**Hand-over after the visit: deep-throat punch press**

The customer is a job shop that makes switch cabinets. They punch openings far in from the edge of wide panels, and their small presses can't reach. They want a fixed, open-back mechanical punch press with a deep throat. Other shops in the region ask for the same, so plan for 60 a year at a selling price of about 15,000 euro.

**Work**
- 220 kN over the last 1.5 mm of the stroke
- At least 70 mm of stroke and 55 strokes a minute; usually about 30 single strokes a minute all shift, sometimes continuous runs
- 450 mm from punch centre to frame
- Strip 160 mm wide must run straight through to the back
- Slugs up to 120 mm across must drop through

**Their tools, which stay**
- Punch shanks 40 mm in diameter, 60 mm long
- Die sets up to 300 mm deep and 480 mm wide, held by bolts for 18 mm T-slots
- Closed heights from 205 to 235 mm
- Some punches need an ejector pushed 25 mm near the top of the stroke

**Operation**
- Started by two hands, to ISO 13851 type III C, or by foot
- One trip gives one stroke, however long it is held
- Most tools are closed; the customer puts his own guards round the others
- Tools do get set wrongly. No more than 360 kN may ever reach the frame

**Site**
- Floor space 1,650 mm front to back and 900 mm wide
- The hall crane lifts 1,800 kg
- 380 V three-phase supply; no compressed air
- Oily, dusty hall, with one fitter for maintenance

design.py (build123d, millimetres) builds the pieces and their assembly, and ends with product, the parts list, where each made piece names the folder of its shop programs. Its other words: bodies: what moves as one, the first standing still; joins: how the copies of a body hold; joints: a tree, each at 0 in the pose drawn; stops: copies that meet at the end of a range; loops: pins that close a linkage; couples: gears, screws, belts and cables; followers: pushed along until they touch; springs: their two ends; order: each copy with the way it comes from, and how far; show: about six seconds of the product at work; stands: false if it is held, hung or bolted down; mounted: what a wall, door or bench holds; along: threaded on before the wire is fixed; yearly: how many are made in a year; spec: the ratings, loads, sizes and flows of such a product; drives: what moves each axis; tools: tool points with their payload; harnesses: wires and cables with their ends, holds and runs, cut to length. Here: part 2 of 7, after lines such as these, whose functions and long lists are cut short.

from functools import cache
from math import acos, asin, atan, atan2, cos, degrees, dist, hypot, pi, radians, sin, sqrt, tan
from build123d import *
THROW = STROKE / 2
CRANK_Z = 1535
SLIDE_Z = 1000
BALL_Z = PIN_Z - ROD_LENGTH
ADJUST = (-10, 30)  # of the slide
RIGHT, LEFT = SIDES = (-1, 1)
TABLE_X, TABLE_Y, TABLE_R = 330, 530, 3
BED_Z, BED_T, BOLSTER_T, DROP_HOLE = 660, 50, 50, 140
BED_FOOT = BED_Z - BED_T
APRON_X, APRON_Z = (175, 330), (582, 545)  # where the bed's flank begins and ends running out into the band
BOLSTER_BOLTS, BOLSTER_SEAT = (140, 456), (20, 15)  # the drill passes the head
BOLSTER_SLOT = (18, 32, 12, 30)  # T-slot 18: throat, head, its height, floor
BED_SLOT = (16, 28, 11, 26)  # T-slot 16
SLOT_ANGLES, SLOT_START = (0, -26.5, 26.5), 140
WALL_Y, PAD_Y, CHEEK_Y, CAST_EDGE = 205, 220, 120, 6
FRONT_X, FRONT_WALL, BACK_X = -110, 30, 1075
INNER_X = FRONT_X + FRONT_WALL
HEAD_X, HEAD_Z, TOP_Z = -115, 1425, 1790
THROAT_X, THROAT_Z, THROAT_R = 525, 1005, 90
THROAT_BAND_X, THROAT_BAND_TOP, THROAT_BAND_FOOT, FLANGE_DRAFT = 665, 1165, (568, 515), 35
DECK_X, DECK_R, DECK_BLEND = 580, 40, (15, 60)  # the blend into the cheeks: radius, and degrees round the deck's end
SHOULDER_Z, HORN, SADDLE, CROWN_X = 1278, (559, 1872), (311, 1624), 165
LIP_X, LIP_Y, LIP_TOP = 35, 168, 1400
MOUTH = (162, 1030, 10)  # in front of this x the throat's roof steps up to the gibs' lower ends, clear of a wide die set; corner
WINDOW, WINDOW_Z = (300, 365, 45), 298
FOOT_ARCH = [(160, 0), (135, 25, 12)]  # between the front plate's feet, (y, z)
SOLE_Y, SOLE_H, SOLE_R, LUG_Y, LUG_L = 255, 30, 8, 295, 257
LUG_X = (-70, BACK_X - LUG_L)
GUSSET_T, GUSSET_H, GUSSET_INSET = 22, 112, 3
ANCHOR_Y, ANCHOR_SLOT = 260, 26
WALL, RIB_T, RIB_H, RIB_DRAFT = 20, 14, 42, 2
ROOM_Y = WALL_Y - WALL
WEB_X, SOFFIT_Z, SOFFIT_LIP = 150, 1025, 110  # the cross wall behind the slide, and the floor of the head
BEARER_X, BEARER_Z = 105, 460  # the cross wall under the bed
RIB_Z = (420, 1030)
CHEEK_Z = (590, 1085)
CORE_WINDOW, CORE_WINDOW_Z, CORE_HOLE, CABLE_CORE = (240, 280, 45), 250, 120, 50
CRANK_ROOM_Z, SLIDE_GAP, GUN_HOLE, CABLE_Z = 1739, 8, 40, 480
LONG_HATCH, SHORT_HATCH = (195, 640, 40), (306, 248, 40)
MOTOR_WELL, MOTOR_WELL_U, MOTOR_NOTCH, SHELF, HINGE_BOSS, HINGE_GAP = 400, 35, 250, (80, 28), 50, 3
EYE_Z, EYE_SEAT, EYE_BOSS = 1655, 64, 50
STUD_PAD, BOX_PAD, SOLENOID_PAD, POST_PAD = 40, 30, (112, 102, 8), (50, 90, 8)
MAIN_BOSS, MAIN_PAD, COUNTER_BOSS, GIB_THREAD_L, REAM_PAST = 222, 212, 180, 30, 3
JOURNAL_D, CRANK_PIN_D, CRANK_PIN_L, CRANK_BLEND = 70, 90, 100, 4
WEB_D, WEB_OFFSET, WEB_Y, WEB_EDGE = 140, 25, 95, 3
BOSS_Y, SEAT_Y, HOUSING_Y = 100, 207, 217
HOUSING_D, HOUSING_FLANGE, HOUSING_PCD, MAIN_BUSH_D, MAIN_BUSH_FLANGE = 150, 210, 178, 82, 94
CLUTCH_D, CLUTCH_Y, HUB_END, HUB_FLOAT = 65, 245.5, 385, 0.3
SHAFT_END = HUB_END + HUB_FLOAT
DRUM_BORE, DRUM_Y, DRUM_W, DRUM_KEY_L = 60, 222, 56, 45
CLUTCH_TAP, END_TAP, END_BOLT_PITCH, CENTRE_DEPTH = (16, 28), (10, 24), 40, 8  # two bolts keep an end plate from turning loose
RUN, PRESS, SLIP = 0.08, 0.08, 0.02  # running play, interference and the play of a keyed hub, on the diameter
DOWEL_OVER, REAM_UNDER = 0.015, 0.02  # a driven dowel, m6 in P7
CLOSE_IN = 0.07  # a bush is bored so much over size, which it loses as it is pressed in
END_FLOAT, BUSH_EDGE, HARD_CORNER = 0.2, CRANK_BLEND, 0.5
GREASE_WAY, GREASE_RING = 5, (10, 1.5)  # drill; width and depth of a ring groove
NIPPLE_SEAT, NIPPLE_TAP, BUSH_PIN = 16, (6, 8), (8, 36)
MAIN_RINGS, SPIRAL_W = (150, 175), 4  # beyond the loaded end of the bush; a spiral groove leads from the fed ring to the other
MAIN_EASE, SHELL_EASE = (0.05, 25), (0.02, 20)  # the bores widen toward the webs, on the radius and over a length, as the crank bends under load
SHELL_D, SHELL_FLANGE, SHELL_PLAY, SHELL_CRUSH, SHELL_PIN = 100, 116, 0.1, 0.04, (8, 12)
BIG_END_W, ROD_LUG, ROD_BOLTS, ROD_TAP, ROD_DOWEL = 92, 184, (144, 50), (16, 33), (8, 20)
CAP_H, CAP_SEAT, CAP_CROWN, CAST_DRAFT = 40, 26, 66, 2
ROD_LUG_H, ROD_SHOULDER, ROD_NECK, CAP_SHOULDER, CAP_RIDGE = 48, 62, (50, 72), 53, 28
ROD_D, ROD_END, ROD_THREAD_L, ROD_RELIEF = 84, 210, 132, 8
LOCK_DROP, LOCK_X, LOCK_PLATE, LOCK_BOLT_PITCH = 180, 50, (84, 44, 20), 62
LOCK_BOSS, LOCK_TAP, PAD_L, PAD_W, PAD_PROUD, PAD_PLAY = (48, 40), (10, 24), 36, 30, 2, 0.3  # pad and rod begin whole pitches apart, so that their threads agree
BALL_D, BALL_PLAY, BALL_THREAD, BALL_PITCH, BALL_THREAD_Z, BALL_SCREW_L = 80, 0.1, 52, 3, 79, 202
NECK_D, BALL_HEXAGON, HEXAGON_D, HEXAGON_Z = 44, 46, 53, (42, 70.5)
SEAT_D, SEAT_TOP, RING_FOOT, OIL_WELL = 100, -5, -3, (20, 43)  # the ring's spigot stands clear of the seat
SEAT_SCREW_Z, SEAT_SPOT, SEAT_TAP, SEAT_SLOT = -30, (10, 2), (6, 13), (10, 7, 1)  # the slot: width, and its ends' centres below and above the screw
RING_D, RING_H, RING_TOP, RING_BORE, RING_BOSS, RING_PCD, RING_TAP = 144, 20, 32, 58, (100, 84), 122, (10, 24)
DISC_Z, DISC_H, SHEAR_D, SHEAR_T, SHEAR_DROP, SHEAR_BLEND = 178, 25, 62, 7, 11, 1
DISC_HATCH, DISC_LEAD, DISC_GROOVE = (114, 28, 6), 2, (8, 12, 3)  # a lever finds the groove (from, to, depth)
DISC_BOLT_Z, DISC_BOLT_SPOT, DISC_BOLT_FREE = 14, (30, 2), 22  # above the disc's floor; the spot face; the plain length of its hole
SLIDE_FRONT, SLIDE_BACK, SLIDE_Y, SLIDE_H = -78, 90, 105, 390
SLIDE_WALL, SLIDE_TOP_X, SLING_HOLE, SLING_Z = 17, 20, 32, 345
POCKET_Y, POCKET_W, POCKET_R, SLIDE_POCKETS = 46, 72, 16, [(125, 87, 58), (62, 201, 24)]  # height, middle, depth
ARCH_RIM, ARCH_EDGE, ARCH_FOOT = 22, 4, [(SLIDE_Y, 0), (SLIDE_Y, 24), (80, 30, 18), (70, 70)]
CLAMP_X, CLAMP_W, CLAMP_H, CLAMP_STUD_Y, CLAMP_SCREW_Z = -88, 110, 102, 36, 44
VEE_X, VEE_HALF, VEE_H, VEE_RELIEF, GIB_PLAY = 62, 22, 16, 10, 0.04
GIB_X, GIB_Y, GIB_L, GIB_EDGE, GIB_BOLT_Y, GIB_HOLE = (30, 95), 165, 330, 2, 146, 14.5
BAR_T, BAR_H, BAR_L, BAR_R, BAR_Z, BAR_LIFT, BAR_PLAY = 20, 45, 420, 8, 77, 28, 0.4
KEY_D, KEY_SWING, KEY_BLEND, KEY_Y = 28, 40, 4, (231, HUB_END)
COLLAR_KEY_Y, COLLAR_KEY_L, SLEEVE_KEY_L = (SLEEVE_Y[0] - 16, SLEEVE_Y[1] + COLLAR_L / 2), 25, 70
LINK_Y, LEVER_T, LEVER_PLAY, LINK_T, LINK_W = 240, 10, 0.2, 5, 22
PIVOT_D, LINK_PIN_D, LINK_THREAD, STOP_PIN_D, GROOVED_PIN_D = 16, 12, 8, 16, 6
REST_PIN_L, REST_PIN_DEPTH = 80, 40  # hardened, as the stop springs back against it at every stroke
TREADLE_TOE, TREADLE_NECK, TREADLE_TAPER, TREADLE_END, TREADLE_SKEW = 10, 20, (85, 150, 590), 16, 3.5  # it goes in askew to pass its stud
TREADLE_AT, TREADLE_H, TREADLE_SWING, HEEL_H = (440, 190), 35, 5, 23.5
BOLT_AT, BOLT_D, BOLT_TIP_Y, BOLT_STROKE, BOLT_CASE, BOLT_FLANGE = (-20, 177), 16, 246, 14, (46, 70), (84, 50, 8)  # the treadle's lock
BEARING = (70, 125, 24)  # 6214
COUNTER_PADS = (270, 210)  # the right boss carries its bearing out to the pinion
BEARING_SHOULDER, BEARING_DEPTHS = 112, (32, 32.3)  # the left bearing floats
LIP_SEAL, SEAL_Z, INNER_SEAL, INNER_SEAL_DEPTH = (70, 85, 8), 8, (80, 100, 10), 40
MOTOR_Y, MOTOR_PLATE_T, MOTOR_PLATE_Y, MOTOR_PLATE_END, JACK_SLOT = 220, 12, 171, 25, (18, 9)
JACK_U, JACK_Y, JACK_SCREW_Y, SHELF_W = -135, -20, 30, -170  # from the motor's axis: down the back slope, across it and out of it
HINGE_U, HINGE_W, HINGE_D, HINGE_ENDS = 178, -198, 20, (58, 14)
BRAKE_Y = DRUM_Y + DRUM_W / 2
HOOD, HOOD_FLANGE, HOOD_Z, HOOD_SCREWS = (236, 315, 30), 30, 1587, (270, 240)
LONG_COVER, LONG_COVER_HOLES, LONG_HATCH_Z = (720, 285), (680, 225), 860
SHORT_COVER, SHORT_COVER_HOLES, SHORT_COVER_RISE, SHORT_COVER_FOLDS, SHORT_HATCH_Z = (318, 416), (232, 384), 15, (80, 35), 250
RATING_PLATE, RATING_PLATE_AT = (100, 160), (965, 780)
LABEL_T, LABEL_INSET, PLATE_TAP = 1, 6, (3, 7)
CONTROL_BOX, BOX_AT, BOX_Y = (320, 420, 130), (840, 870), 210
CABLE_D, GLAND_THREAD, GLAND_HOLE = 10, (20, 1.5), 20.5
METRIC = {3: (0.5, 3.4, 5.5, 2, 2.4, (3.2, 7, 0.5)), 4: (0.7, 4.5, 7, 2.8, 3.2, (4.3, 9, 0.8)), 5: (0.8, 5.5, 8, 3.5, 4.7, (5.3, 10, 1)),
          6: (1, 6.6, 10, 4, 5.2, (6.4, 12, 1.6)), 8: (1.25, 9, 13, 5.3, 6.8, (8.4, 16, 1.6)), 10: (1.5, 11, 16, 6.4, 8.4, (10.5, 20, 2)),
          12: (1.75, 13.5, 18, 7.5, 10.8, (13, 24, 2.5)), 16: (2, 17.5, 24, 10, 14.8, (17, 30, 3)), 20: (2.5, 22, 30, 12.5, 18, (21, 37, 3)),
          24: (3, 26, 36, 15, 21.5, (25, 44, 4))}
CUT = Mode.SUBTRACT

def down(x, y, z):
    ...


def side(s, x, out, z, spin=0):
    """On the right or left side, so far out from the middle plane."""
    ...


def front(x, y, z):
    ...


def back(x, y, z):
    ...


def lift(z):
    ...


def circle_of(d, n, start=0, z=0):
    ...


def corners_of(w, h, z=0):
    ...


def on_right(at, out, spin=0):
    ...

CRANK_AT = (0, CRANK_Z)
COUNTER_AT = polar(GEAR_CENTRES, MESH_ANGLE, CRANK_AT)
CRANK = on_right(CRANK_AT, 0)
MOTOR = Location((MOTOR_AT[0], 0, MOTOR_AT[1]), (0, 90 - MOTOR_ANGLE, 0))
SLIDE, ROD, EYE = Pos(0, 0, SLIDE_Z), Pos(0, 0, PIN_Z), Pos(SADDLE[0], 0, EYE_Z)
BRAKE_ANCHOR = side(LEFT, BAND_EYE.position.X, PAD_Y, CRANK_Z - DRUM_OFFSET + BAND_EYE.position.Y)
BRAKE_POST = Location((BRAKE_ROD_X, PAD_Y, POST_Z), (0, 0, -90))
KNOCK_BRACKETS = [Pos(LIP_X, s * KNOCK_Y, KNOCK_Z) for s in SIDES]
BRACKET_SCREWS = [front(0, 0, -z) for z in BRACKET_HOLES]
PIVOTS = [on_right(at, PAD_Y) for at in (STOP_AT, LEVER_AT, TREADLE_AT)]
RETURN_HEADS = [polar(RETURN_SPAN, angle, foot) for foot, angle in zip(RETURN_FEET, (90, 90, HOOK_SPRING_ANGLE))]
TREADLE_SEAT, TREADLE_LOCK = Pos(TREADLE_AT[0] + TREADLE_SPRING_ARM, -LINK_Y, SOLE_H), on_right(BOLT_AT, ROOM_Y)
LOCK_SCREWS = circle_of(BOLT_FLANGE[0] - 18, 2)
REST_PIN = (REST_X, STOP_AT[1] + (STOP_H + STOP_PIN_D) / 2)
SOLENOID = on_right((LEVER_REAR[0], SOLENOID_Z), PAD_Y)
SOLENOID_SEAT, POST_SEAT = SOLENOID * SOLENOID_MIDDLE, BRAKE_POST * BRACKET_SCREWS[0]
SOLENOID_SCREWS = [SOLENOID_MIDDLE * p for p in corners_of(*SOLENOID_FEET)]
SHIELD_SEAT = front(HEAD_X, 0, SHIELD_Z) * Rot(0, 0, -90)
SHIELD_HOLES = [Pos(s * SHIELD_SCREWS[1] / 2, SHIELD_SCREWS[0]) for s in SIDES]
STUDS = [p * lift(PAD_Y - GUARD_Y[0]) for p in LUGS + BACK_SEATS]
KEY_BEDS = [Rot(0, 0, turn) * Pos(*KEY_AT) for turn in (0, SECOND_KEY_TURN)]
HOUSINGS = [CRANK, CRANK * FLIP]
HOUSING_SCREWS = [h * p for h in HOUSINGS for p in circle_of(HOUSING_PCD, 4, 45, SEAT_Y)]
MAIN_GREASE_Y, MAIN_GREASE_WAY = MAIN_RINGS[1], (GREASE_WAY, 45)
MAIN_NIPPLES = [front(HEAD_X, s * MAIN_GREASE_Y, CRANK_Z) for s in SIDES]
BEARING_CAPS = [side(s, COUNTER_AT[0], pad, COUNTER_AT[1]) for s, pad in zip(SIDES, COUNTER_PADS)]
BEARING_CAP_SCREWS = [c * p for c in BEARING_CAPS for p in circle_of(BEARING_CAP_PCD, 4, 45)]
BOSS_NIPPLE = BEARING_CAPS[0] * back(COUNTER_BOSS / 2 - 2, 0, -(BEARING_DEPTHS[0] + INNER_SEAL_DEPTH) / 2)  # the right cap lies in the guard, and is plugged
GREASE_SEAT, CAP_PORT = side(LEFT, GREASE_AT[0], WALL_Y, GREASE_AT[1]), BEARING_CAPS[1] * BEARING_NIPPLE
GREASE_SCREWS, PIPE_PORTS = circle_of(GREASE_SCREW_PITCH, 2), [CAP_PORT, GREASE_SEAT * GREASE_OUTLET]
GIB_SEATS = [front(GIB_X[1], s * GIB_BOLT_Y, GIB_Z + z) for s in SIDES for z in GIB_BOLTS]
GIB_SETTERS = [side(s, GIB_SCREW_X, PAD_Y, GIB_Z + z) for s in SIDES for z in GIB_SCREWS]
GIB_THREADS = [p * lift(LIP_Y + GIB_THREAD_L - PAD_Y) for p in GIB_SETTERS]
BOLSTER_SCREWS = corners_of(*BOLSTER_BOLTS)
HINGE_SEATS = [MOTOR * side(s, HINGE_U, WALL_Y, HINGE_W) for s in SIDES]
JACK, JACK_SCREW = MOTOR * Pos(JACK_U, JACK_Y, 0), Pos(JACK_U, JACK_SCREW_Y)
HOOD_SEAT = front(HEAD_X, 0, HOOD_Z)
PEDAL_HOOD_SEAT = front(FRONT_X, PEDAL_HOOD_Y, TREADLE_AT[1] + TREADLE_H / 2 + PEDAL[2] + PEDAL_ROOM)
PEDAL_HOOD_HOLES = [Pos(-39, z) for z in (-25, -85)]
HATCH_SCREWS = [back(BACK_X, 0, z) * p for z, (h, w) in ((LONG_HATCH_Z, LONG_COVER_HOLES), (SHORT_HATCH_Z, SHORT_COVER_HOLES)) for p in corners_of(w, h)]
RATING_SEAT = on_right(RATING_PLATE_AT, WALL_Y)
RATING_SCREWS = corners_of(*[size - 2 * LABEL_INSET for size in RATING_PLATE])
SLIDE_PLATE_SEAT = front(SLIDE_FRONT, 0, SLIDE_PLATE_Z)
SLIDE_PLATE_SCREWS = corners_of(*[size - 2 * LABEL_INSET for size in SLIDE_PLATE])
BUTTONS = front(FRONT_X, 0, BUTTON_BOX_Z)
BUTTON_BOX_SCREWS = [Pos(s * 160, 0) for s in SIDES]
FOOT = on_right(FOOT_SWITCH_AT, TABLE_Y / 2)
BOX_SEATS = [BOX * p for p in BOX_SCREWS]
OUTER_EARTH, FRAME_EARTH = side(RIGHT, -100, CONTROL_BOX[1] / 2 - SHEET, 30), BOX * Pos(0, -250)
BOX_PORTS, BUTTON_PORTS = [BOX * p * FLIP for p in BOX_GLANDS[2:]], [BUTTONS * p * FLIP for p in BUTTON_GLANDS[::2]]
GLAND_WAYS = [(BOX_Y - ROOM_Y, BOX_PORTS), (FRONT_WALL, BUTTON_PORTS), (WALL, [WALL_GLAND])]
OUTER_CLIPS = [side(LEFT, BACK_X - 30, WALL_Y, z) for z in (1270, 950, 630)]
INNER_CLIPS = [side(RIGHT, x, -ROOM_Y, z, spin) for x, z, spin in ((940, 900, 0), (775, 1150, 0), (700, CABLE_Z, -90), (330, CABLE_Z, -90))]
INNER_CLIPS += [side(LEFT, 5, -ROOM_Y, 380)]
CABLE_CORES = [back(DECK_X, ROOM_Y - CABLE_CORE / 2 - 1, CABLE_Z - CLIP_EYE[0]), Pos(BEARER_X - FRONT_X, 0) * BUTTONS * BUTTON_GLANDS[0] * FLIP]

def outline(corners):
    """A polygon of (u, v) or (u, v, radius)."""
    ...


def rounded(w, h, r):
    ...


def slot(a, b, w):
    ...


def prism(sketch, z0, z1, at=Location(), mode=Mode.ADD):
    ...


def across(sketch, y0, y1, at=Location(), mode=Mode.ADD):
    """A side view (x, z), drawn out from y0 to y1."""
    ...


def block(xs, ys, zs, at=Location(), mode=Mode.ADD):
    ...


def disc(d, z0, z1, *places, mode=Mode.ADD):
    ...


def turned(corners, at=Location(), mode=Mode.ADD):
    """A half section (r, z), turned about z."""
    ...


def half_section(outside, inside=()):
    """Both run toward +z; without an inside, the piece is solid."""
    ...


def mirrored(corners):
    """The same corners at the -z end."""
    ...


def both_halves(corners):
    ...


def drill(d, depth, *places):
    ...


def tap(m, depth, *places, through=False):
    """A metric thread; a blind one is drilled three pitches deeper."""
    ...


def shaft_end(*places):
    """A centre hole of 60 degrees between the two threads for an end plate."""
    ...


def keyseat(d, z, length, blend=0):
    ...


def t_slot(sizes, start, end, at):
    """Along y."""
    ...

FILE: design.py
# ---------------------------------------------------------------- Frame and bolster

# Side views (x, z)
FRAME_SIDE = [(INNER_X - WALL, 0), (BACK_X, 0), (BACK_X, SHOULDER_Z, 25), (*HORN, 140), (*SADDLE, 60), (CROWN_X, TOP_Z, 60), (HEAD_X, TOP_Z, 45), (HEAD_X, HEAD_Z, 8),
              (LIP_X, HEAD_Z, 25), (LIP_X, BED_FOOT + WALL), (INNER_X - WALL, BED_FOOT + WALL)]
THROAT_BAND = [(LIP_X + WALL / 2, LIP_TOP - 5), (WEB_X + WALL / 2, LIP_TOP - 5, 30), (WEB_X + WALL / 2, THROAT_BAND_TOP, 40), (THROAT_BAND_X, THROAT_BAND_TOP, 150),
               (THROAT_BAND_X, THROAT_BAND_FOOT[1], 100), (INNER_X - WALL, THROAT_BAND_FOOT[0]), (INNER_X - WALL, BED_Z), (LIP_X + WALL / 2, BED_Z)]
CHEEK_SIDE = [(GIB_X[1], CHEEK_Z[0]), (THROAT_BAND_X, CHEEK_Z[0], 85), (THROAT_BAND_X, CHEEK_Z[1], 155), (GIB_X[1], CHEEK_Z[1])]
THROAT_SIDE = [(-TABLE_X, BED_Z), (THROAT_X, BED_Z, THROAT_R), (THROAT_X, THROAT_Z, THROAT_R), (-TABLE_X, THROAT_Z)]
MOUTH_SIDE = [(0, THROAT_Z - WALL), (MOUTH[0], THROAT_Z - WALL), MOUTH, (0, MOUTH[1])]
DECK_SIDE = [(BEARER_X, BED_Z), (DECK_X, BED_Z, DECK_R), (DECK_X, 0), (DECK_X - RIB_T, 0), (DECK_X - RIB_T, BED_Z - WALL, DECK_R - RIB_T), (BEARER_X, BED_Z - WALL)]
SOFFIT_SIDE = [(WEB_X, SOFFIT_Z), (DECK_X, SOFFIT_Z, DECK_R), (DECK_X, SOFFIT_Z + SOFFIT_LIP), (DECK_X - RIB_T, SOFFIT_Z + SOFFIT_LIP),
               (DECK_X - RIB_T, SOFFIT_Z + RIB_T, DECK_R - RIB_T), (WEB_X + WALL, SOFFIT_Z + RIB_T, RIB_T), (WEB_X + WALL, TOP_Z - WALL), (WEB_X, TOP_Z - WALL)]

# Ribs on both side walls lead from the bearings to the throat and the lifting eye, and from the bed to the anchors
RIBS = [(CRANK_AT, COUNTER_AT), (COUNTER_AT, (SADDLE[0], SADDLE[1] + RIB_T)), (COUNTER_AT, (THROAT_X, SOFFIT_Z + RIB_T)),
        ((DECK_X, RIB_Z[1]), (BACK_X - WALL, RIB_Z[1])), ((BEARER_X + WALL / 2, RIB_Z[0]), (BACK_X - WALL, RIB_Z[0])),
        ((DECK_X, RIB_Z[0]), (BACK_X - LUG_L / 2, WALL)), ((BEARER_X + WALL / 2, BEARER_Z), (BEARER_X + WALL / 2, WALL)),
        (COUNTER_AT, tuple((JACK * lift(SHELF_W - SHELF[1] / 2)).position)[::2])]


def raised(views, base, top, draft):
    """Side views that stand on both walls, from base to top out from the middle plane."""
    wall = on_right((0, 0), base if top > base else -base)
    solids = [extrude(wall * view, amount=abs(top - base), taper=draft, mode=Mode.PRIVATE) for view in views]
    add(solids + [solid.mirror(Plane.XZ) for solid in solids])


def frame_shell():
    """The closed box of the frame with its raised throat bands, before the throat is opened."""
    profile = outline(FRAME_SIDE)
    with BuildSketch() as room:
        add(profile)
        offset(amount=-WALL, kind=Kind.INTERSECTION)
    with BuildPart() as part:
        across(profile, -WALL_Y, WALL_Y)
        fillet([e for e in part.edges() if abs(abs(e.center().Y) - WALL_Y) < 0.1 and (e.center().Z > THROAT_Z or e.center().X > BACK_X - 1)], CAST_EDGE)
        raised([outline(THROAT_BAND)], WALL_Y, PAD_Y, FLANGE_DRAFT)
        across(room.sketch, -ROOM_Y, ROOM_Y, mode=CUT)
        block((INNER_X, BACK_X - WALL), (-ROOM_Y, ROOM_Y), (0, BED_FOOT), mode=CUT)
    return part.part


def frame_foot():
    """The left sole with its two slotted anchor lugs and their gussets, which are blended into wall and sole."""
    root, toe, top = WALL_Y - SOLE_R, LUG_Y + WALL / 2, GUSSET_H + SOLE_R
    corner = outline([(ROOM_Y, 0), (LUG_Y + WALL, 0), (LUG_Y + WALL, SOLE_H), (WALL_Y, SOLE_H, WALL / 2), (WALL_Y, top), (ROOM_Y, top)])
    lugs = [(x + along, y, SOLE_R) for x in LUG_X for along, y in ((0, SOLE_Y), (0, LUG_Y), (LUG_L, LUG_Y), (LUG_L, SOLE_Y))]
    with BuildPart() as gusset:
        prism(outline([(root, SOLE_H / 2), (toe, SOLE_H / 2), (root, top)]), 0, GUSSET_T, back(0, 0, 0))
        fillet([e for e in gusset.edges().filter_by(Axis.X, reverse=True) if e.center().Y > WALL_Y and e.center().Z > SOLE_H / 2 + 1], CAST_EDGE)
        prism(corner, -WALL, GUSSET_T + WALL, back(0, 0, 0))
        fillet(gusset.edges(Select.NEW), CAST_EDGE)
    with BuildPart() as part:
        prism(corner, INNER_X, BACK_X, back(0, 0, 0))
        for x in LUG_X:
            prism(slot((0, ANCHOR_Y), (0, LUG_Y + WALL), ANCHOR_SLOT), 0, SOLE_H, Pos(x + LUG_L / 2, 0), CUT)
            with Locations((x + GUSSET_INSET, 0), (x + LUG_L - GUSSET_T - GUSSET_INSET, 0)):
                add(gusset.part)
        prism(outline([(INNER_X, ROOM_Y), (INNER_X, SOLE_Y), *lugs[:-1], (BACK_X, ROOM_Y)]), 0, top, mode=Mode.INTERSECT)
    return part.part


def frame_apron():
    """The bed's left flank, which deepens toward the back and runs out into the band."""
    with BuildPart() as part:
        prism(outline([(FRONT_X + WALL, WALL_Y), (FRONT_X + WALL, TABLE_Y / 2), (APRON_X[0], TABLE_Y / 2, DECK_R), (APRON_X[1], WALL_Y)]), APRON_Z[1], BED_Z)
        across(outline([(FRONT_X, BED_FOOT), *zip(APRON_X, APRON_Z), (FRONT_X, APRON_Z[1])]), WALL_Y, LUG_Y, mode=CUT)
    return part.part


def deck_blend():
    """The cove between the deck and the left cheek."""
    cove = [(CHEEK_Y + y, BED_Z + z, *r) for y, z, *r in ((-WALL, 0), (0, 0, DECK_BLEND[0]), (0, WALL), (CAST_EDGE, WALL), (CAST_EDGE, -CAST_EDGE), (-WALL, -CAST_EDGE))]
    section = back(DECK_X - DECK_R, 0, 0) * outline(cove)
    with BuildPart() as part:
        extrude(section, amount=DECK_X - DECK_R - WEB_X, dir=(-1, 0, 0))
        revolve(section, Axis((DECK_X - DECK_R, 0, BED_Z - DECK_R), (0, 1, 0)), DECK_BLEND[1])
    return part.part


def frame_cross_walls():
    """The deck with the wall under it, the bed's bearer, the floor of the head and the cross wall behind the slide, cored for sand and cables"""
    with BuildPart() as part:
        across(outline(DECK_SIDE), -ROOM_Y, ROOM_Y)
        across(outline(SOFFIT_SIDE), -ROOM_Y, ROOM_Y)
        block((BEARER_X, BEARER_X + WALL), (-ROOM_Y, ROOM_Y), (BEARER_Z, BED_FOOT))
        prism(rounded(*CORE_WINDOW), -RIB_T, 0, back(DECK_X, 0, CORE_WINDOW_Z), CUT)
        drill(CORE_HOLE, RIB_T, down(COUNTER_AT[0], 0, SOFFIT_Z))
        drill(CABLE_CORE, WALL, *CABLE_CORES)
    return part.part


def frame_bed():
    """The bed on its front plate."""
    with BuildPart() as part:
        prism(rounded(TABLE_X, TABLE_Y, TABLE_R), BED_FOOT, BED_Z)
        prism(rounded(FRONT_WALL, TABLE_Y, CAST_EDGE), 0, BED_FOOT, Pos(FRONT_X + FRONT_WALL / 2, 0))
    return part.part


def frame_bosses():
    """Bearing bosses, pads, and the motor's shelf and hinge bosses"""
    with BuildPart() as part:
        disc(MAIN_BOSS, BOSS_Y, ROOM_Y, *HOUSINGS)
        disc(MAIN_PAD, WALL_Y, SEAT_Y, *HOUSINGS)
        for cap, pad in zip(BEARING_CAPS, COUNTER_PADS):
            disc(COUNTER_BOSS, ROOM_Y - RIB_H - pad, 0, cap)
        disc(STUD_PAD, WALL_Y - BOX_Y, 0, *BOX_PORTS)
        disc(STUD_PAD, WALL_Y - PAD_Y, 0, *STUDS, *PIVOTS, BRAKE_ANCHOR)
        disc(BOX_PAD, WALL_Y - BOX_Y, 0, *BOX_SEATS, FRAME_EARTH)
        prism(rounded(*SOLENOID_PAD), WALL_Y - PAD_Y, 0, SOLENOID_SEAT)
        prism(rounded(*POST_PAD), WALL_Y - PAD_Y, 0, POST_SEAT)
        disc(EYE_SEAT, -EYE_BOSS, 0, EYE)
        block((-SHELF[0] / 2, SHELF[0] / 2), (-ROOM_Y, ROOM_Y), (-SHELF[1], 0), MOTOR * Pos(JACK_U, 0, SHELF_W))
        disc(HINGE_BOSS, MOTOR_PLATE_Y + HINGE_GAP - WALL_Y, -WALL, *HINGE_SEATS)
    return part.part


@cache
def frame_casting():
    """Walls, ribs, pads, bosses and cored openings, the pads at their finished height."""
    flanks, cove = [frame_foot(), frame_apron()], deck_blend()
    with BuildPart() as part:
        add(frame_shell())
        # Throat flanges, gib posts and the floor under the main bearings
        raised([outline(CHEEK_SIDE)], ROOM_Y, CHEEK_Y, FLANGE_DRAFT)
        add([cove, cove.mirror(Plane.XZ)])
        for s in SIDES:
            block((LIP_X, WEB_X), (s * CHEEK_Y, s * ROOM_Y), (THROAT_Z, CRANK_Z - WALL))
            block((LIP_X, GIB_X[1]), (s * ROOM_Y, s * PAD_Y), (THROAT_Z, LIP_TOP - WALL))
            block((HEAD_X + WALL, LIP_X + WALL), (s * BOSS_Y, s * ROOM_Y), (HEAD_Z, CRANK_Z + MAIN_BOSS / 3))
        across(outline(THROAT_SIDE), -LUG_Y, LUG_Y, mode=CUT)
        rims = [e for e in part.edges() if abs(abs(e.center().Y) - PAD_Y) < 0.1 and BED_Z - 0.1 < e.center().Z < THROAT_Z + 0.1 and e.center().X < THROAT_X + 0.1]
        fillet(rims, CAST_EDGE)
        # Crank opening, room for the slide at its highest, grease hole, back hatches and motor well
        block((HEAD_X, WEB_X), (-BOSS_Y, BOSS_Y), (THROAT_Z, CRANK_ROOM_Z), mode=CUT)
        block((0, SLIDE_BACK + SLIDE_GAP), [s * (SLIDE_Y + VEE_H + SLIDE_GAP) for s in SIDES], (SLIDE_H - SLIDE_GAP, SLIDE_H + ADJUST[1] + SLIDE_GAP), SLIDE, CUT)
        drill(GUN_HOLE, WALL, lift(TOP_Z))
        for size, z in ((LONG_HATCH, LONG_HATCH_Z), (SHORT_HATCH, SHORT_HATCH_Z)):
            prism(rounded(*size), -WALL, 0, back(BACK_X, 0, z), CUT)
        prism(rounded(MOTOR_WELL, 2 * ROOM_Y, WALL), -3 * WALL, 3 * WALL, MOTOR * Pos(MOTOR_WELL_U, 0), CUT)
        across(slot((0, 0), (0, MOTOR_NOTCH), MOTOR_NOTCH), ROOM_Y, WALL_Y, MOTOR, CUT)
        add([frame_bed(), frame_cross_walls(), frame_bosses(), *flanks, *[flank.mirror(Plane.XZ) for flank in flanks]])
        raised([slot(*ends, RIB_T) for ends in RIBS], ROOM_Y, ROOM_Y - RIB_H, RIB_DRAFT)
        disc(EYE_SEAT, 0, TOP_Z - EYE_Z, EYE, mode=CUT)
        # Room for a wide upper die plate at the top of the stroke
        across(outline(MOUTH_SIDE), -LUG_Y, LUG_Y, mode=CUT)
        # Blanks fall through the bed and come out at the front window
        drill(DROP_HOLE, BED_T, lift(BED_Z))
        prism(rounded(*WINDOW), -FRONT_WALL, 0, front(FRONT_X, 0, WINDOW_Z), CUT)
        prism(outline(both_halves(FOOT_ARCH)), FRONT_X, INNER_X, back(0, 0, 0), CUT)
    return part.part


# Milled from the front, (y, z); the treadle's slot is its guide and both its stops
GIB_POCKET = [(-LIP_Y, THROAT_Z - 30), (LIP_Y, THROAT_Z - 30), (LIP_Y, LIP_TOP, 20), (-LIP_Y, LIP_TOP, 20)]
SLOT_TOP = TREADLE_AT[1] + TREADLE_H / 2
SLOT_FOOT = TREADLE_AT[1] - (TREADLE_AT[0] - FRONT_X) * tan(radians(TREADLE_SWING)) - (TREADLE_NECK - TREADLE_H / 2) / cos(radians(TREADLE_SWING))
TREADLE_SLOT = [(s * LEVER_T - LINK_Y, z, 4) for s, z in ((-1, SLOT_FOOT), (1, SLOT_FOOT), (1, SLOT_TOP), (-1, SLOT_TOP))]

# Size, depth, places
FRAME_BORES = [
    (HOUSING_D, 2 * SEAT_Y, [CRANK * lift(SEAT_Y)]),
    (INNER_SEAL[1], sum(COUNTER_PADS), BEARING_CAPS[:1]),
    (BEARING_SHOULDER, INNER_SEAL_DEPTH, BEARING_CAPS),
    (NIPPLE_SEAT, 3, [BOSS_NIPPLE * lift(3)]),
    *[(BEARING[1], depth, [cap]) for cap, depth in zip(BEARING_CAPS, BEARING_DEPTHS)],
]
FRAME_THREADS = [
    (16, 26, PIVOTS[1:2]),
    (12, 23, STUDS),
    (12, 28, GIB_SEATS),
    (12, 24, [lift(BED_Z) * p for p in BOLSTER_SCREWS]),
    (10, 24, HOUSING_SCREWS + BEARING_CAP_SCREWS),
    (10, 18, [b * p for b in (*KNOCK_BRACKETS, BRAKE_POST) for p in BRACKET_SCREWS]),
    (8, 15, [BUTTONS * p for p in BUTTON_BOX_SCREWS] + BOX_SEATS),
    (6, 13, [*HATCH_SCREWS, *[HOOD_SEAT * p for p in corners_of(*HOOD_SCREWS)], *[SHIELD_SEAT * p for p in SHIELD_HOLES],
             *[SOLENOID * p for p in SOLENOID_SCREWS], *[GREASE_SEAT * p for p in GREASE_SCREWS], *[PEDAL_HOOD_SEAT * p for p in PEDAL_HOOD_HOLES], FOOT, FRAME_EARTH, *OUTER_CLIPS]),
    (*NIPPLE_TAP, [*MAIN_NIPPLES, BOSS_NIPPLE]),
    (*PLATE_TAP, [RATING_SEAT * p for p in RATING_SCREWS]),
]
FRAME_THROUGH_THREADS = [
    (24, EYE_BOSS, [EYE]),
    (16, PAD_Y - ROOM_Y, [BRAKE_ANCHOR, *PIVOTS[::2]]),
    (16, SHELF[1], [JACK * lift(SHELF_W)]),
    (16, SOLE_H, [TREADLE_SEAT * down(0, 0, -SOLE_H)]),
    (10, GIB_THREAD_L, GIB_THREADS),
    (6, WALL, [p * down(0, 0, -WALL) for p in INNER_CLIPS]),
]
FRAME_HOLES = [
    (*MAIN_GREASE_WAY, [*MAIN_NIPPLES, BOSS_NIPPLE]),
    (BOLT_D + 0.5, WALL, [TREADLE_LOCK * lift(WALL)]),
    (METRIC[6][1], WALL, [TREADLE_LOCK * p * lift(WALL) for p in LOCK_SCREWS]),
    (HINGE_D, WALL_Y - MOTOR_PLATE_Y, HINGE_SEATS),
    (METRIC[10][1], PAD_Y - LIP_Y - GIB_THREAD_L, GIB_SETTERS),
]
FRAME_PIN_HOLES = [
    (STOP_PIN_D - REAM_UNDER, REST_PIN_DEPTH + REAM_PAST, [on_right(REST_PIN, WALL_Y)]),
    (GROOVED_PIN_D, WALL + REAM_PAST, [on_right(at, out) for at, out in zip(RETURN_HEADS, (WALL_Y, WALL_Y, PAD_Y))]),
]


def make_frame():
    with BuildPart() as part:
        add(frame_casting())
        t_slot(BED_SLOT, -LUG_Y, LUG_Y, lift(BED_Z))
        prism(outline(GIB_POCKET), 0, GIB_X[1], back(0, 0, 0), CUT)
        prism(outline(TREADLE_SLOT), FRONT_X, INNER_X, back(0, 0, 0), CUT)
        for d, depth, places in FRAME_BORES + FRAME_HOLES + FRAME_PIN_HOLES:
            drill(d, depth, *places)
        for m, depth, places in FRAME_THREADS:
            tap(m, depth, *places)
        for m, depth, places in FRAME_THROUGH_THREADS:
            tap(m, depth, *places, through=True)
        for depth, places in GLAND_WAYS:
            drill(GLAND_THREAD[0], depth, *places)
    return part.part


def make_bolster():
    with BuildPart() as part:
        prism(rounded(TABLE_X, TABLE_Y, TABLE_R), 0, BOLSTER_T)
        drill(DROP_HOLE, BOLSTER_T, lift(BOLSTER_T))
        for turn in (0, 180):
            for angle in SLOT_ANGLES:
                t_slot(BOLSTER_SLOT, SLOT_START, TABLE_X, Location((0, 0, BOLSTER_T), (0, 0, turn + angle)))
        with Locations(*[lift(BOLSTER_T) * p for p in BOLSTER_SCREWS]):
            CounterBoreHole(METRIC[12][1] / 2, BOLSTER_SEAT[0] / 2, BOLSTER_SEAT[1])
    return part.part


def make_rating_plate():
    with BuildPart() as part:
        prism(rounded(*RATING_PLATE, 6), 0, LABEL_T)
        disc(METRIC[3][1], 0, LABEL_T, *RATING_SCREWS, mode=CUT)
    return part.part


# ---------------------------------------------------------------- Crank, rod and slide


JOURNAL_R, CRANK_PIN_R = (JOURNAL_D - RUN) / 2, (CRANK_PIN_D - SHELL_PLAY) / 2
CLUTCH_R, DRUM_SEAT_R, DRUM_END = (CLUTCH_D - SLIP) / 2, (DRUM_BORE - SLIP) / 2, DRUM_Y + DRUM_W - 1
CRANK_PIN = [(CRANK_PIN_R, CRANK_PIN_L / 2, CRANK_BLEND), *[(CRANK_PIN_R + CRANK_BLEND + 1, CRANK_PIN_L / 2 + z) for z in (0, 1)]]
CRANK_WEB = [(WEB_D / 2 - WEB_EDGE, CRANK_PIN_L / 2), (WEB_D / 2, CRANK_PIN_L / 2 + WEB_EDGE), (WEB_D / 2, WEB_Y - WEB_EDGE), (WEB_D / 2 - WEB_EDGE, WEB_Y)]
JOURNAL = [*[(JOURNAL_R + CRANK_BLEND + 1, WEB_Y - z) for z in (1, 0)], (JOURNAL_R, WEB_Y, CRANK_BLEND)]
CLUTCH_END = [*JOURNAL, (JOURNAL_R, CLUTCH_Y - 0.5), (JOURNAL_R - 0.5, CLUTCH_Y), (CLUTCH_R, CLUTCH_Y), (CLUTCH_R, SHAFT_END - 1), (CLUTCH_R - 1, SHAFT_END)]
BRAKE_END = mirrored([*JOURNAL, (JOURNAL_R, DRUM_Y - 1), (JOURNAL_R - 1, DRUM_Y), (DRUM_SEAT_R, DRUM_Y), (DRUM_SEAT_R, DRUM_END - 1), (DRUM_SEAT_R - 1, DRUM_END)])
CRANK_KEYSEATS = [(CLUTCH_D, COLLAR_KEY_Y[0], COLLAR_KEY_L), (CLUTCH_D, COLLAR_KEY_Y[1] + COLLAR_KEY_L / 2, 2 * COLLAR_KEY_L), (DRUM_BORE, -BRAKE_Y, DRUM_KEY_L)]
KEY_BED_L, DRUM_TIP = SHAFT_END - KEY_Y[0] + HUB_FLOAT, down(0, 0, -DRUM_END)
KEY_BED = [(KEY_D / 2, -KEY_BED_L, KEY_BLEND), (KEY_D / 2, 0)]  # the whole torque passes its blended end

def make_crankshaft():
    """Along z, the clutch end at +z and the throw on +y"""
    with BuildPart() as part:
        turned(half_section(mirrored(CRANK_PIN) + CRANK_PIN), Pos(0, THROW))
        for web in (CRANK_WEB, mirrored(CRANK_WEB)):
            turned(half_section(web), Pos(0, WEB_OFFSET))
        for end in (CLUTCH_END, BRAKE_END):
            turned(half_section(end))
        for bed in KEY_BEDS:
            turned(half_section(KEY_BED), bed * lift(SHAFT_END), CUT)
        for seat in CRANK_KEYSEATS:
            keyseat(*seat)
        tap(*CLUTCH_TAP, lift(SHAFT_END))
        shaft_end(DRUM_TIP)
    return part.part


HOUSING_R = HOUSING_D / 2 - 0.015
HOUSING_OUTSIDE = [(HOUSING_R - 2, BOSS_Y), (HOUSING_R, BOSS_Y + 4), (HOUSING_R, SEAT_Y), (HOUSING_FLANGE / 2, SEAT_Y), (HOUSING_FLANGE / 2, HOUSING_Y - 1),
                   (HOUSING_FLANGE / 2 - 1, HOUSING_Y)]
HOUSING_INSIDE = [(MAIN_BUSH_D / 2 + 1, BOSS_Y), (MAIN_BUSH_D / 2, BOSS_Y + 1), (MAIN_BUSH_D / 2, HOUSING_Y - 1), (MAIN_BUSH_D / 2 + 1, HOUSING_Y)]
HOUSING_HOLES, HOUSING_SINK = circle_of(HOUSING_PCD, 4, 45, HOUSING_Y), 22.4  # for ISO 10642 M10
HOUSING_FEED = (BUSH_PIN[0], (HOUSING_D - MAIN_BUSH_D) / 2 + 1, front(-HOUSING_R, 0, MAIN_GREASE_Y))


def make_bearing_housing():
    """z is measured from the middle plane"""
    with BuildPart() as part:
        turned(half_section(HOUSING_OUTSIDE, HOUSING_INSIDE))
        with Locations(*HOUSING_HOLES):
            CounterSinkHole(METRIC[10][1] / 2, HOUSING_SINK / 2, counter_sink_angle=90)
        drill(*HOUSING_FEED)
    return part.part


def grease_ring(bore, z, size=GREASE_RING):
    disc(bore + 2 * size[1], z - size[0] / 2, z + size[0] / 2, mode=CUT)


def eased_mouth(bore, z, ease):
    """From a bush's face toward +z: the chamfer that clears the crank's blend, and the taper behind it."""
    return [(bore / 2 + BUSH_EDGE, z), (bore / 2 + ease[0], z + BUSH_EDGE), (bore / 2, z + BUSH_EDGE + ease[1])]


MAIN_BUSH_R, MAIN_BUSH_BORE, THRUST_Y = (MAIN_BUSH_D + PRESS) / 2, JOURNAL_D + CLOSE_IN, WEB_Y + END_FLOAT
MAIN_BUSH_OUTSIDE = [(MAIN_BUSH_FLANGE / 2, THRUST_Y), (MAIN_BUSH_FLANGE / 2, BOSS_Y), (MAIN_BUSH_R, BOSS_Y), (MAIN_BUSH_R, HOUSING_Y - 3), (MAIN_BUSH_R - 1, HOUSING_Y)]
MAIN_BUSH_MOUTH = eased_mouth(MAIN_BUSH_BORE, THRUST_Y, MAIN_EASE)
MAIN_BUSH_INSIDE = [*MAIN_BUSH_MOUTH, (MAIN_BUSH_BORE / 2, HOUSING_Y - 0.5), (MAIN_BUSH_BORE / 2 + 0.5, HOUSING_Y)]
MAIN_BUSH_FEED = (BUSH_PIN[0] + 0.2, (MAIN_BUSH_D - JOURNAL_D) / 2, front(-MAIN_BUSH_R, 0, MAIN_GREASE_Y))


def make_main_bush():
    """z is measured from the middle plane; a hollow pin keeps it from turning and passes the grease"""
    r, lead = JOURNAL_D / 2, MAIN_RINGS[1] - MAIN_RINGS[0]
    with BuildLine() as spiral:
        Helix(lead, lead, r, (0, 0, MAIN_RINGS[0]))
    with BuildSketch(Plane.XZ) as groove:
        with Locations((r, MAIN_RINGS[0])):
            Rectangle(2 * GREASE_RING[1] - 1, SPIRAL_W)
    with BuildPart() as part:
        turned(half_section(MAIN_BUSH_OUTSIDE, MAIN_BUSH_INSIDE))
        for z in MAIN_RINGS:
            grease_ring(JOURNAL_D, z)
        sweep(groove.sketch, spiral.line, is_frenet=True, mode=CUT)
        drill(*MAIN_BUSH_FEED)
    return part.part


# Side views (x, z) of the big end, from the joint outward
ROD_SIDE = [(ROD_LUG / 2, 0), (ROD_LUG / 2, -ROD_LUG_H, 10), (ROD_SHOULDER, -ROD_LUG_H, 12), (ROD_NECK[0], -ROD_NECK[1], 6)]
CAP_SIDE = [(ROD_LUG / 2, 0), (ROD_LUG / 2, CAP_H + 4, 5), (CAP_SHOULDER, CAP_H + 4, 5), (CAP_RIDGE, CAP_CROWN + 3, 35)]
ROD_HOLES, ROD_DOWELS = corners_of(*ROD_BOLTS), [Pos(s * ROD_BOLTS[0] / 2, 0) for s in SIDES]
LOCK_SEAT, LOCK_BOLTS, PAD_ENDS = front(-LOCK_X, 0, -LOCK_DROP), circle_of(LOCK_BOLT_PITCH, 2), [(0, s * (PAD_L - PAD_W) / 2) for s in SIDES]


@cache
def big_end(corners, stock=0):
    """One half as cast, with draft from the middle plane, and with stock on its joint and its sides."""
    way = 1 if corners[1][1] > 0 else -1
    half = [(corners[0][0], -way * 10), *corners[1:]]
    with BuildPart() as part:
        extrude(Rot(90, 0, 0) * outline(both_halves(half)), amount=BIG_END_W / 2 + stock, both=True, taper=CAST_DRAFT)
        block((-ROD_LUG, ROD_LUG), (-ROD_LUG, ROD_LUG), (-way * stock, -way * ROD_LUG), mode=CUT)
    return part.part


@cache
def rod_casting(stock=0):
    with BuildPart() as part:
        add(big_end(tuple(ROD_SIDE), stock))
        disc(ROD_D, -ROD_END - stock, -SHELL_D / 2)
        fillet([e for e in part.edges() if e.geom_type != GeomType.LINE and abs(hypot((e @ 0.3).X, (e @ 0.3).Y) - ROD_D / 2) < 0.01 and e.center().Z > 1 - ROD_END], 3)
        boss = [(x - LOCK_X, s * LOCK_BOSS[0] / 2 - LOCK_DROP) for x, s in ((-4, -1), (LOCK_BOSS[1], -1), (LOCK_BOSS[1], 1), (-4, 1))]
        extrude(Rot(90, 0, 0) * outline(boss), amount=LOCK_PLATE[0] / 2, both=True, taper=CAST_DRAFT)
    return part.part


ROD_CORE_R = (BALL_THREAD - BALL_PITCH) / 2
ROD_INSIDE = [(BALL_THREAD / 2 + 1, -ROD_END), (BALL_THREAD / 2, 1 - ROD_END), (BALL_THREAD / 2, ROD_THREAD_L - ROD_END)]
ROD_UNDERCUT = (BALL_THREAD + 1, ROD_THREAD_L - ROD_END, ROD_THREAD_L + ROD_RELIEF - ROD_END)


def make_connecting_rod():
    with BuildPart() as part:
        add(rod_casting())
        disc(SHELL_D, -BIG_END_W, BIG_END_W, Rot(90, 0, 0), mode=CUT)
        turned(half_section(ROD_INSIDE), mode=CUT)
        disc(*ROD_UNDERCUT, mode=CUT)
        block((-ROD_D, ROD_D), (-LOCK_BOSS[0], LOCK_BOSS[0]), (0, LOCK_X), LOCK_SEAT, CUT)
        tap(*LOCK_TAP, *[LOCK_SEAT * p for p in LOCK_BOLTS])
        prism(slot(*PAD_ENDS, PAD_W + PAD_PLAY), -LOCK_X, 0, LOCK_SEAT, CUT)
        tap(*ROD_TAP, *ROD_HOLES)
        drill(ROD_DOWEL[0], ROD_DOWEL[1] / 2, *ROD_DOWELS)
    return part.part


CROWN = lift(CAP_CROWN)
SHELL_PIN_TOP = CRANK_PIN_D / 2 + GREASE_RING[1] + 0.5 + SHELL_PIN[1]


def make_rod_cap():
    with BuildPart() as part:
        add(big_end(tuple(CAP_SIDE)))
        disc(SHELL_D, -BIG_END_W, BIG_END_W, Rot(90, 0, 0), mode=CUT)
        disc(METRIC[16][1], 0, CAP_H, *ROD_HOLES, mode=CUT)
        disc(CAP_SEAT, CAP_H, CAP_CROWN, *ROD_HOLES, mode=CUT)
        disc(ROD_DOWEL[0], 0, ROD_DOWEL[1] / 2 + 2, *ROD_DOWELS, mode=CUT)
        disc(NIPPLE_SEAT, 0, 5, CROWN, mode=CUT)
        tap(*NIPPLE_TAP, CROWN, through=True)
        disc(SHELL_PIN[0], 0, SHELL_PIN_TOP, mode=CUT)
    return part.part


SHELL_R, SHELL_END, SHELL_NECK = (SHELL_D + SHELL_CRUSH) / 2, CRANK_PIN_L / 2 - END_FLOAT, BIG_END_W / 2 + 0.05
SHELL_RIM = [(SHELL_R, SHELL_NECK), (SHELL_FLANGE / 2, SHELL_NECK), (SHELL_FLANGE / 2, SHELL_END)]
SHELL_MOUTH = eased_mouth(CRANK_PIN_D, -SHELL_END, SHELL_EASE)
SHELL_FEED = (SHELL_PIN[0] + 0.2, (SHELL_D - CRANK_PIN_D) / 2 + 1, side(LEFT, 0, SHELL_D / 2, 0))


def make_rod_shell():
    """Half of the flanged big-end bush, on +y; a hollow pin keeps it from turning and passes the grease"""
    with BuildPart() as part:
        turned(half_section(mirrored(SHELL_RIM) + SHELL_RIM, SHELL_MOUTH + mirrored(SHELL_MOUTH)))
        grease_ring(CRANK_PIN_D, 0)
        split(bisect_by=Plane.XZ, keep=Keep.BOTTOM)
        drill(*SHELL_FEED)
    return part.part


BALL_R, BALL_FLAT, NECK_BLEND, NECK_STEP = (BALL_D - BALL_PLAY) / 2, 1.5 - BALL_D / 2, 3, (HEXAGON_D - NECK_D) / 2
BALL_STEM = [(NECK_D / 2, 0), (NECK_D / 2, HEXAGON_Z[0], NECK_BLEND), (HEXAGON_D / 2, HEXAGON_Z[0] + NECK_STEP), (HEXAGON_D / 2, HEXAGON_Z[1] - NECK_STEP),
             (NECK_D / 2, HEXAGON_Z[1], NECK_BLEND), (NECK_D / 2, BALL_THREAD_Z - (BALL_THREAD - NECK_D) / 2, NECK_BLEND), (BALL_THREAD / 2, BALL_THREAD_Z),
             (BALL_THREAD / 2, BALL_SCREW_L - 2), (BALL_THREAD / 2 - 2, BALL_SCREW_L)]


def ball_screw_section():
    with BuildSketch() as section:
        Circle(BALL_R)
        add(outline([(0, BALL_FLAT), (BALL_D, BALL_FLAT), (BALL_D, BALL_D), (0, BALL_D)]), mode=Mode.INTERSECT)
        add(outline(half_section(BALL_STEM)))
        fillet(section.vertices().sort_by_distance((NECK_D / 2, sqrt(BALL_R**2 - NECK_D**2 / 4), 0))[0], NECK_BLEND)
    return section.sketch


def make_ball_screw():
    """The origin is the centre of the ball."""
    with BuildSketch() as flats:
        Circle(BALL_D / 2)
        RegularPolygon(BALL_HEXAGON / 2, 6, major_radius=False, mode=CUT)
    with BuildPart() as part:
        revolve(Rot(90, 0, 0) * ball_screw_section(), Axis.Z)
        prism(flats.sketch, *HEXAGON_Z, mode=CUT)
    return part.part


PAD_Z = (BALL_THREAD / 2 - 8, LOCK_X + PAD_PROUD)


def make_lock_pad():
    """Its hollow face has the thread of the ball screw, whose axis is y, and bears on the flanks"""
    with BuildPart() as part:
        prism(slot(*PAD_ENDS, PAD_W), *PAD_Z)
        disc(BALL_THREAD, -PAD_L, PAD_L, Rot(90, 0, 0), mode=CUT)
    return part.part


def make_lock_plate():
    with BuildPart() as part:
        prism(rounded(*LOCK_PLATE[:2], 3), 0, LOCK_PLATE[2])
        disc(METRIC[10][1], 0, LOCK_PLATE[2], *LOCK_BOLTS, mode=CUT)
    return part.part


SEAT_R, SEAT_FOOT = SEAT_D / 2 - 0.03, SLIDE_Z + DISC_Z + DISC_H - BALL_Z
SEAT_OUTSIDE = [(SEAT_R - 1, SEAT_FOOT), (SEAT_R, SEAT_FOOT + 1), (SEAT_R, SEAT_TOP - 0.5), (SEAT_R - 0.5, SEAT_TOP)]
SEAT_SCREW = front(SEAT_SPOT[1] - SEAT_D / 2, 0, SEAT_SCREW_Z)


def make_ball_seat():
    """The origin is the centre of the ball. With the disc out, the seat hangs on its screw, and is lifted by it over the new disc"""
    with BuildPart() as part:
        turned(half_section(SEAT_OUTSIDE))
        Sphere(BALL_D / 2, mode=CUT)
        drill(*OIL_WELL, Location())
        disc(SEAT_SPOT[0], 0, SEAT_SPOT[1], SEAT_SCREW, mode=CUT)
        tap(*SEAT_TAP, SEAT_SCREW)
    return part.part


RING_OUTSIDE = [(SEAT_R - 0.5, RING_FOOT), (SEAT_R, RING_FOOT + 0.5), (SEAT_R, 0), (RING_D / 2, 0), (RING_D / 2, RING_H - 1), (RING_D / 2 - 1, RING_H),
                (RING_BOSS[0] / 2, RING_H), (RING_BOSS[1] / 2, RING_TOP)]
RING_HOLES = circle_of(RING_PCD, 4, 45, RING_H)


def make_ball_ring():
    """The origin is the centre of the ball; oil is poured in round the neck."""
    with BuildPart() as part:
        turned(half_section(RING_OUTSIDE))
        Sphere(BALL_D / 2, mode=CUT)
        disc(BALL_D, RING_FOOT, 0, mode=CUT)
        disc(RING_BORE, 0, RING_TOP, mode=CUT)
        drill(METRIC[10][1], RING_H, *RING_HOLES)
    return part.part


DISC_R, DISC_RIM = SEAT_D / 2 - 0.1, SHEAR_DROP + SHEAR_T
DISC_OUTSIDE = [(DISC_R - 0.5, 0), (DISC_R, 0.5), (DISC_R, DISC_RIM), (SHEAR_D / 2 - 1, DISC_RIM, SHEAR_BLEND), (SHEAR_D / 2 - 1, DISC_H - DISC_LEAD),
                (SHEAR_D / 2 - 1 - DISC_LEAD, DISC_H)]
DISC_INSIDE = [(SHEAR_D / 2 + 1, 0), (SHEAR_D / 2 + 1, SHEAR_DROP, SHEAR_BLEND), (0, SHEAR_DROP), (0, DISC_H)]


def make_overload_disc():
    """Its web shears at 1.3 times the rated force, and the middle drops into the rim"""
    with BuildPart() as part:
        turned(half_section(DISC_OUTSIDE, DISC_INSIDE))
        turned(half_section(*[[(r, z) for z in DISC_GROOVE[:2]] for r in (SEAT_D, DISC_R - DISC_GROOVE[2])]), mode=CUT)
    return part.part


def arch(w, h):
    with BuildSketch() as sketch:
        with Locations((0, h - w / 2)):
            Circle(w / 2)
        Rectangle(w, h - w / 2, align=(Align.CENTER, Align.MIN))
        Rectangle(2 * w, w, align=(Align.CENTER, Align.MAX), mode=CUT)
    return sketch.sketch


def vee(s, y, depth):
    """The corners of the slide's 90 degree way, from its root at y."""
    return [(VEE_X + k * (VEE_HALF - d), s * (y + d)) for k, d in ((-1, 0), (-1, depth), (1, depth), (1, 0))]


DECK_Z = BALL_Z - SLIDE_Z
SLIDE_SIDE = [(SLIDE_FRONT, 0), (SLIDE_BACK, 0), (SLIDE_BACK, SLIDE_H), (SLIDE_TOP_X, SLIDE_H), (SLIDE_FRONT, DECK_Z)]
SLIDE_WELL = [(x, s * (SLIDE_Y - SLIDE_WALL), 20) for x, s in ((-2 * SLIDE_BACK, -1), (RING_D / 2 + 3, -1), (RING_D / 2 + 3, 1), (-2 * SLIDE_BACK, 1))]
BAR_WINDOW = [(s * (BAR_T + BAR_PLAY) / 2, z, BAR_R) for s, z in ((-1, BAR_Z), (1, BAR_Z), (1, BAR_Z + BAR_H + BAR_LIFT), (-1, BAR_Z + BAR_H + BAR_LIFT))]
DISC_WINDOW = [(s * DISC_HATCH[0] / 2, DISC_Z + k * DISC_HATCH[1], DISC_HATCH[2]) for s, k in ((-1, 0), (1, 0), (1, 1), (-1, 1))]
SEAT_SLOT_ENDS = [(0, DECK_Z + SEAT_SCREW_Z + z) for z in (-SEAT_SLOT[1], SEAT_SLOT[2])]
DISC_BOLT = side(LEFT, -(SEAT_D + 12) / 2, SLIDE_Y - DISC_BOLT_SPOT[1], DISC_Z + DISC_BOLT_Z)
DISC_BOLT_THREAD = (12, DISC_BOLT.position.Y - DISC_BOLT_FREE - DISC_HATCH[0] / 2, DISC_BOLT * lift(-DISC_BOLT_FREE))
RING_SEATS, SLIDE_PLATE_HOLES = circle_of(RING_PCD, 4, 45, DECK_Z), [SLIDE_PLATE_SEAT * p for p in SLIDE_PLATE_SCREWS]


@cache
def slide_casting():
    """At its finished size, before the ways are added and the seats are cut."""
    face, boss = front(0, 0, 0), (-SLIDE_FRONT - 4, -CLAMP_X)
    with BuildPart() as part:
        across(outline(SLIDE_SIDE), -SLIDE_Y, SLIDE_Y)
        fillet(part.edges().filter_by(Axis.Z).group_by(Axis.X)[0], 4)
        prism(outline(SLIDE_WELL), DECK_Z, SLIDE_H, mode=CUT)
        # Cored pockets beside the middle rib, and the sling hole
        for s in SIDES:
            for h, z, depth in SLIDE_POCKETS:
                prism(rounded(POCKET_W, h, POCKET_R), -depth, 0, back(SLIDE_BACK, s * POCKET_Y, z), CUT)
        drill(SLING_HOLE, SLIDE_WALL, back(SLIDE_BACK, 0, SLING_Z))
        # Arched boss with flared feet round the shank clamp
        prism(arch(CLAMP_W + 2 * ARCH_RIM, CLAMP_H + ARCH_RIM), *boss, face)
        prism(outline(both_halves(ARCH_FOOT)), *boss, face)
        fillet([e for e in part.faces().sort_by(Axis.X)[0].edges() if e.center().Z > ARCH_FOOT[1][1]], ARCH_EDGE)
    return part.part
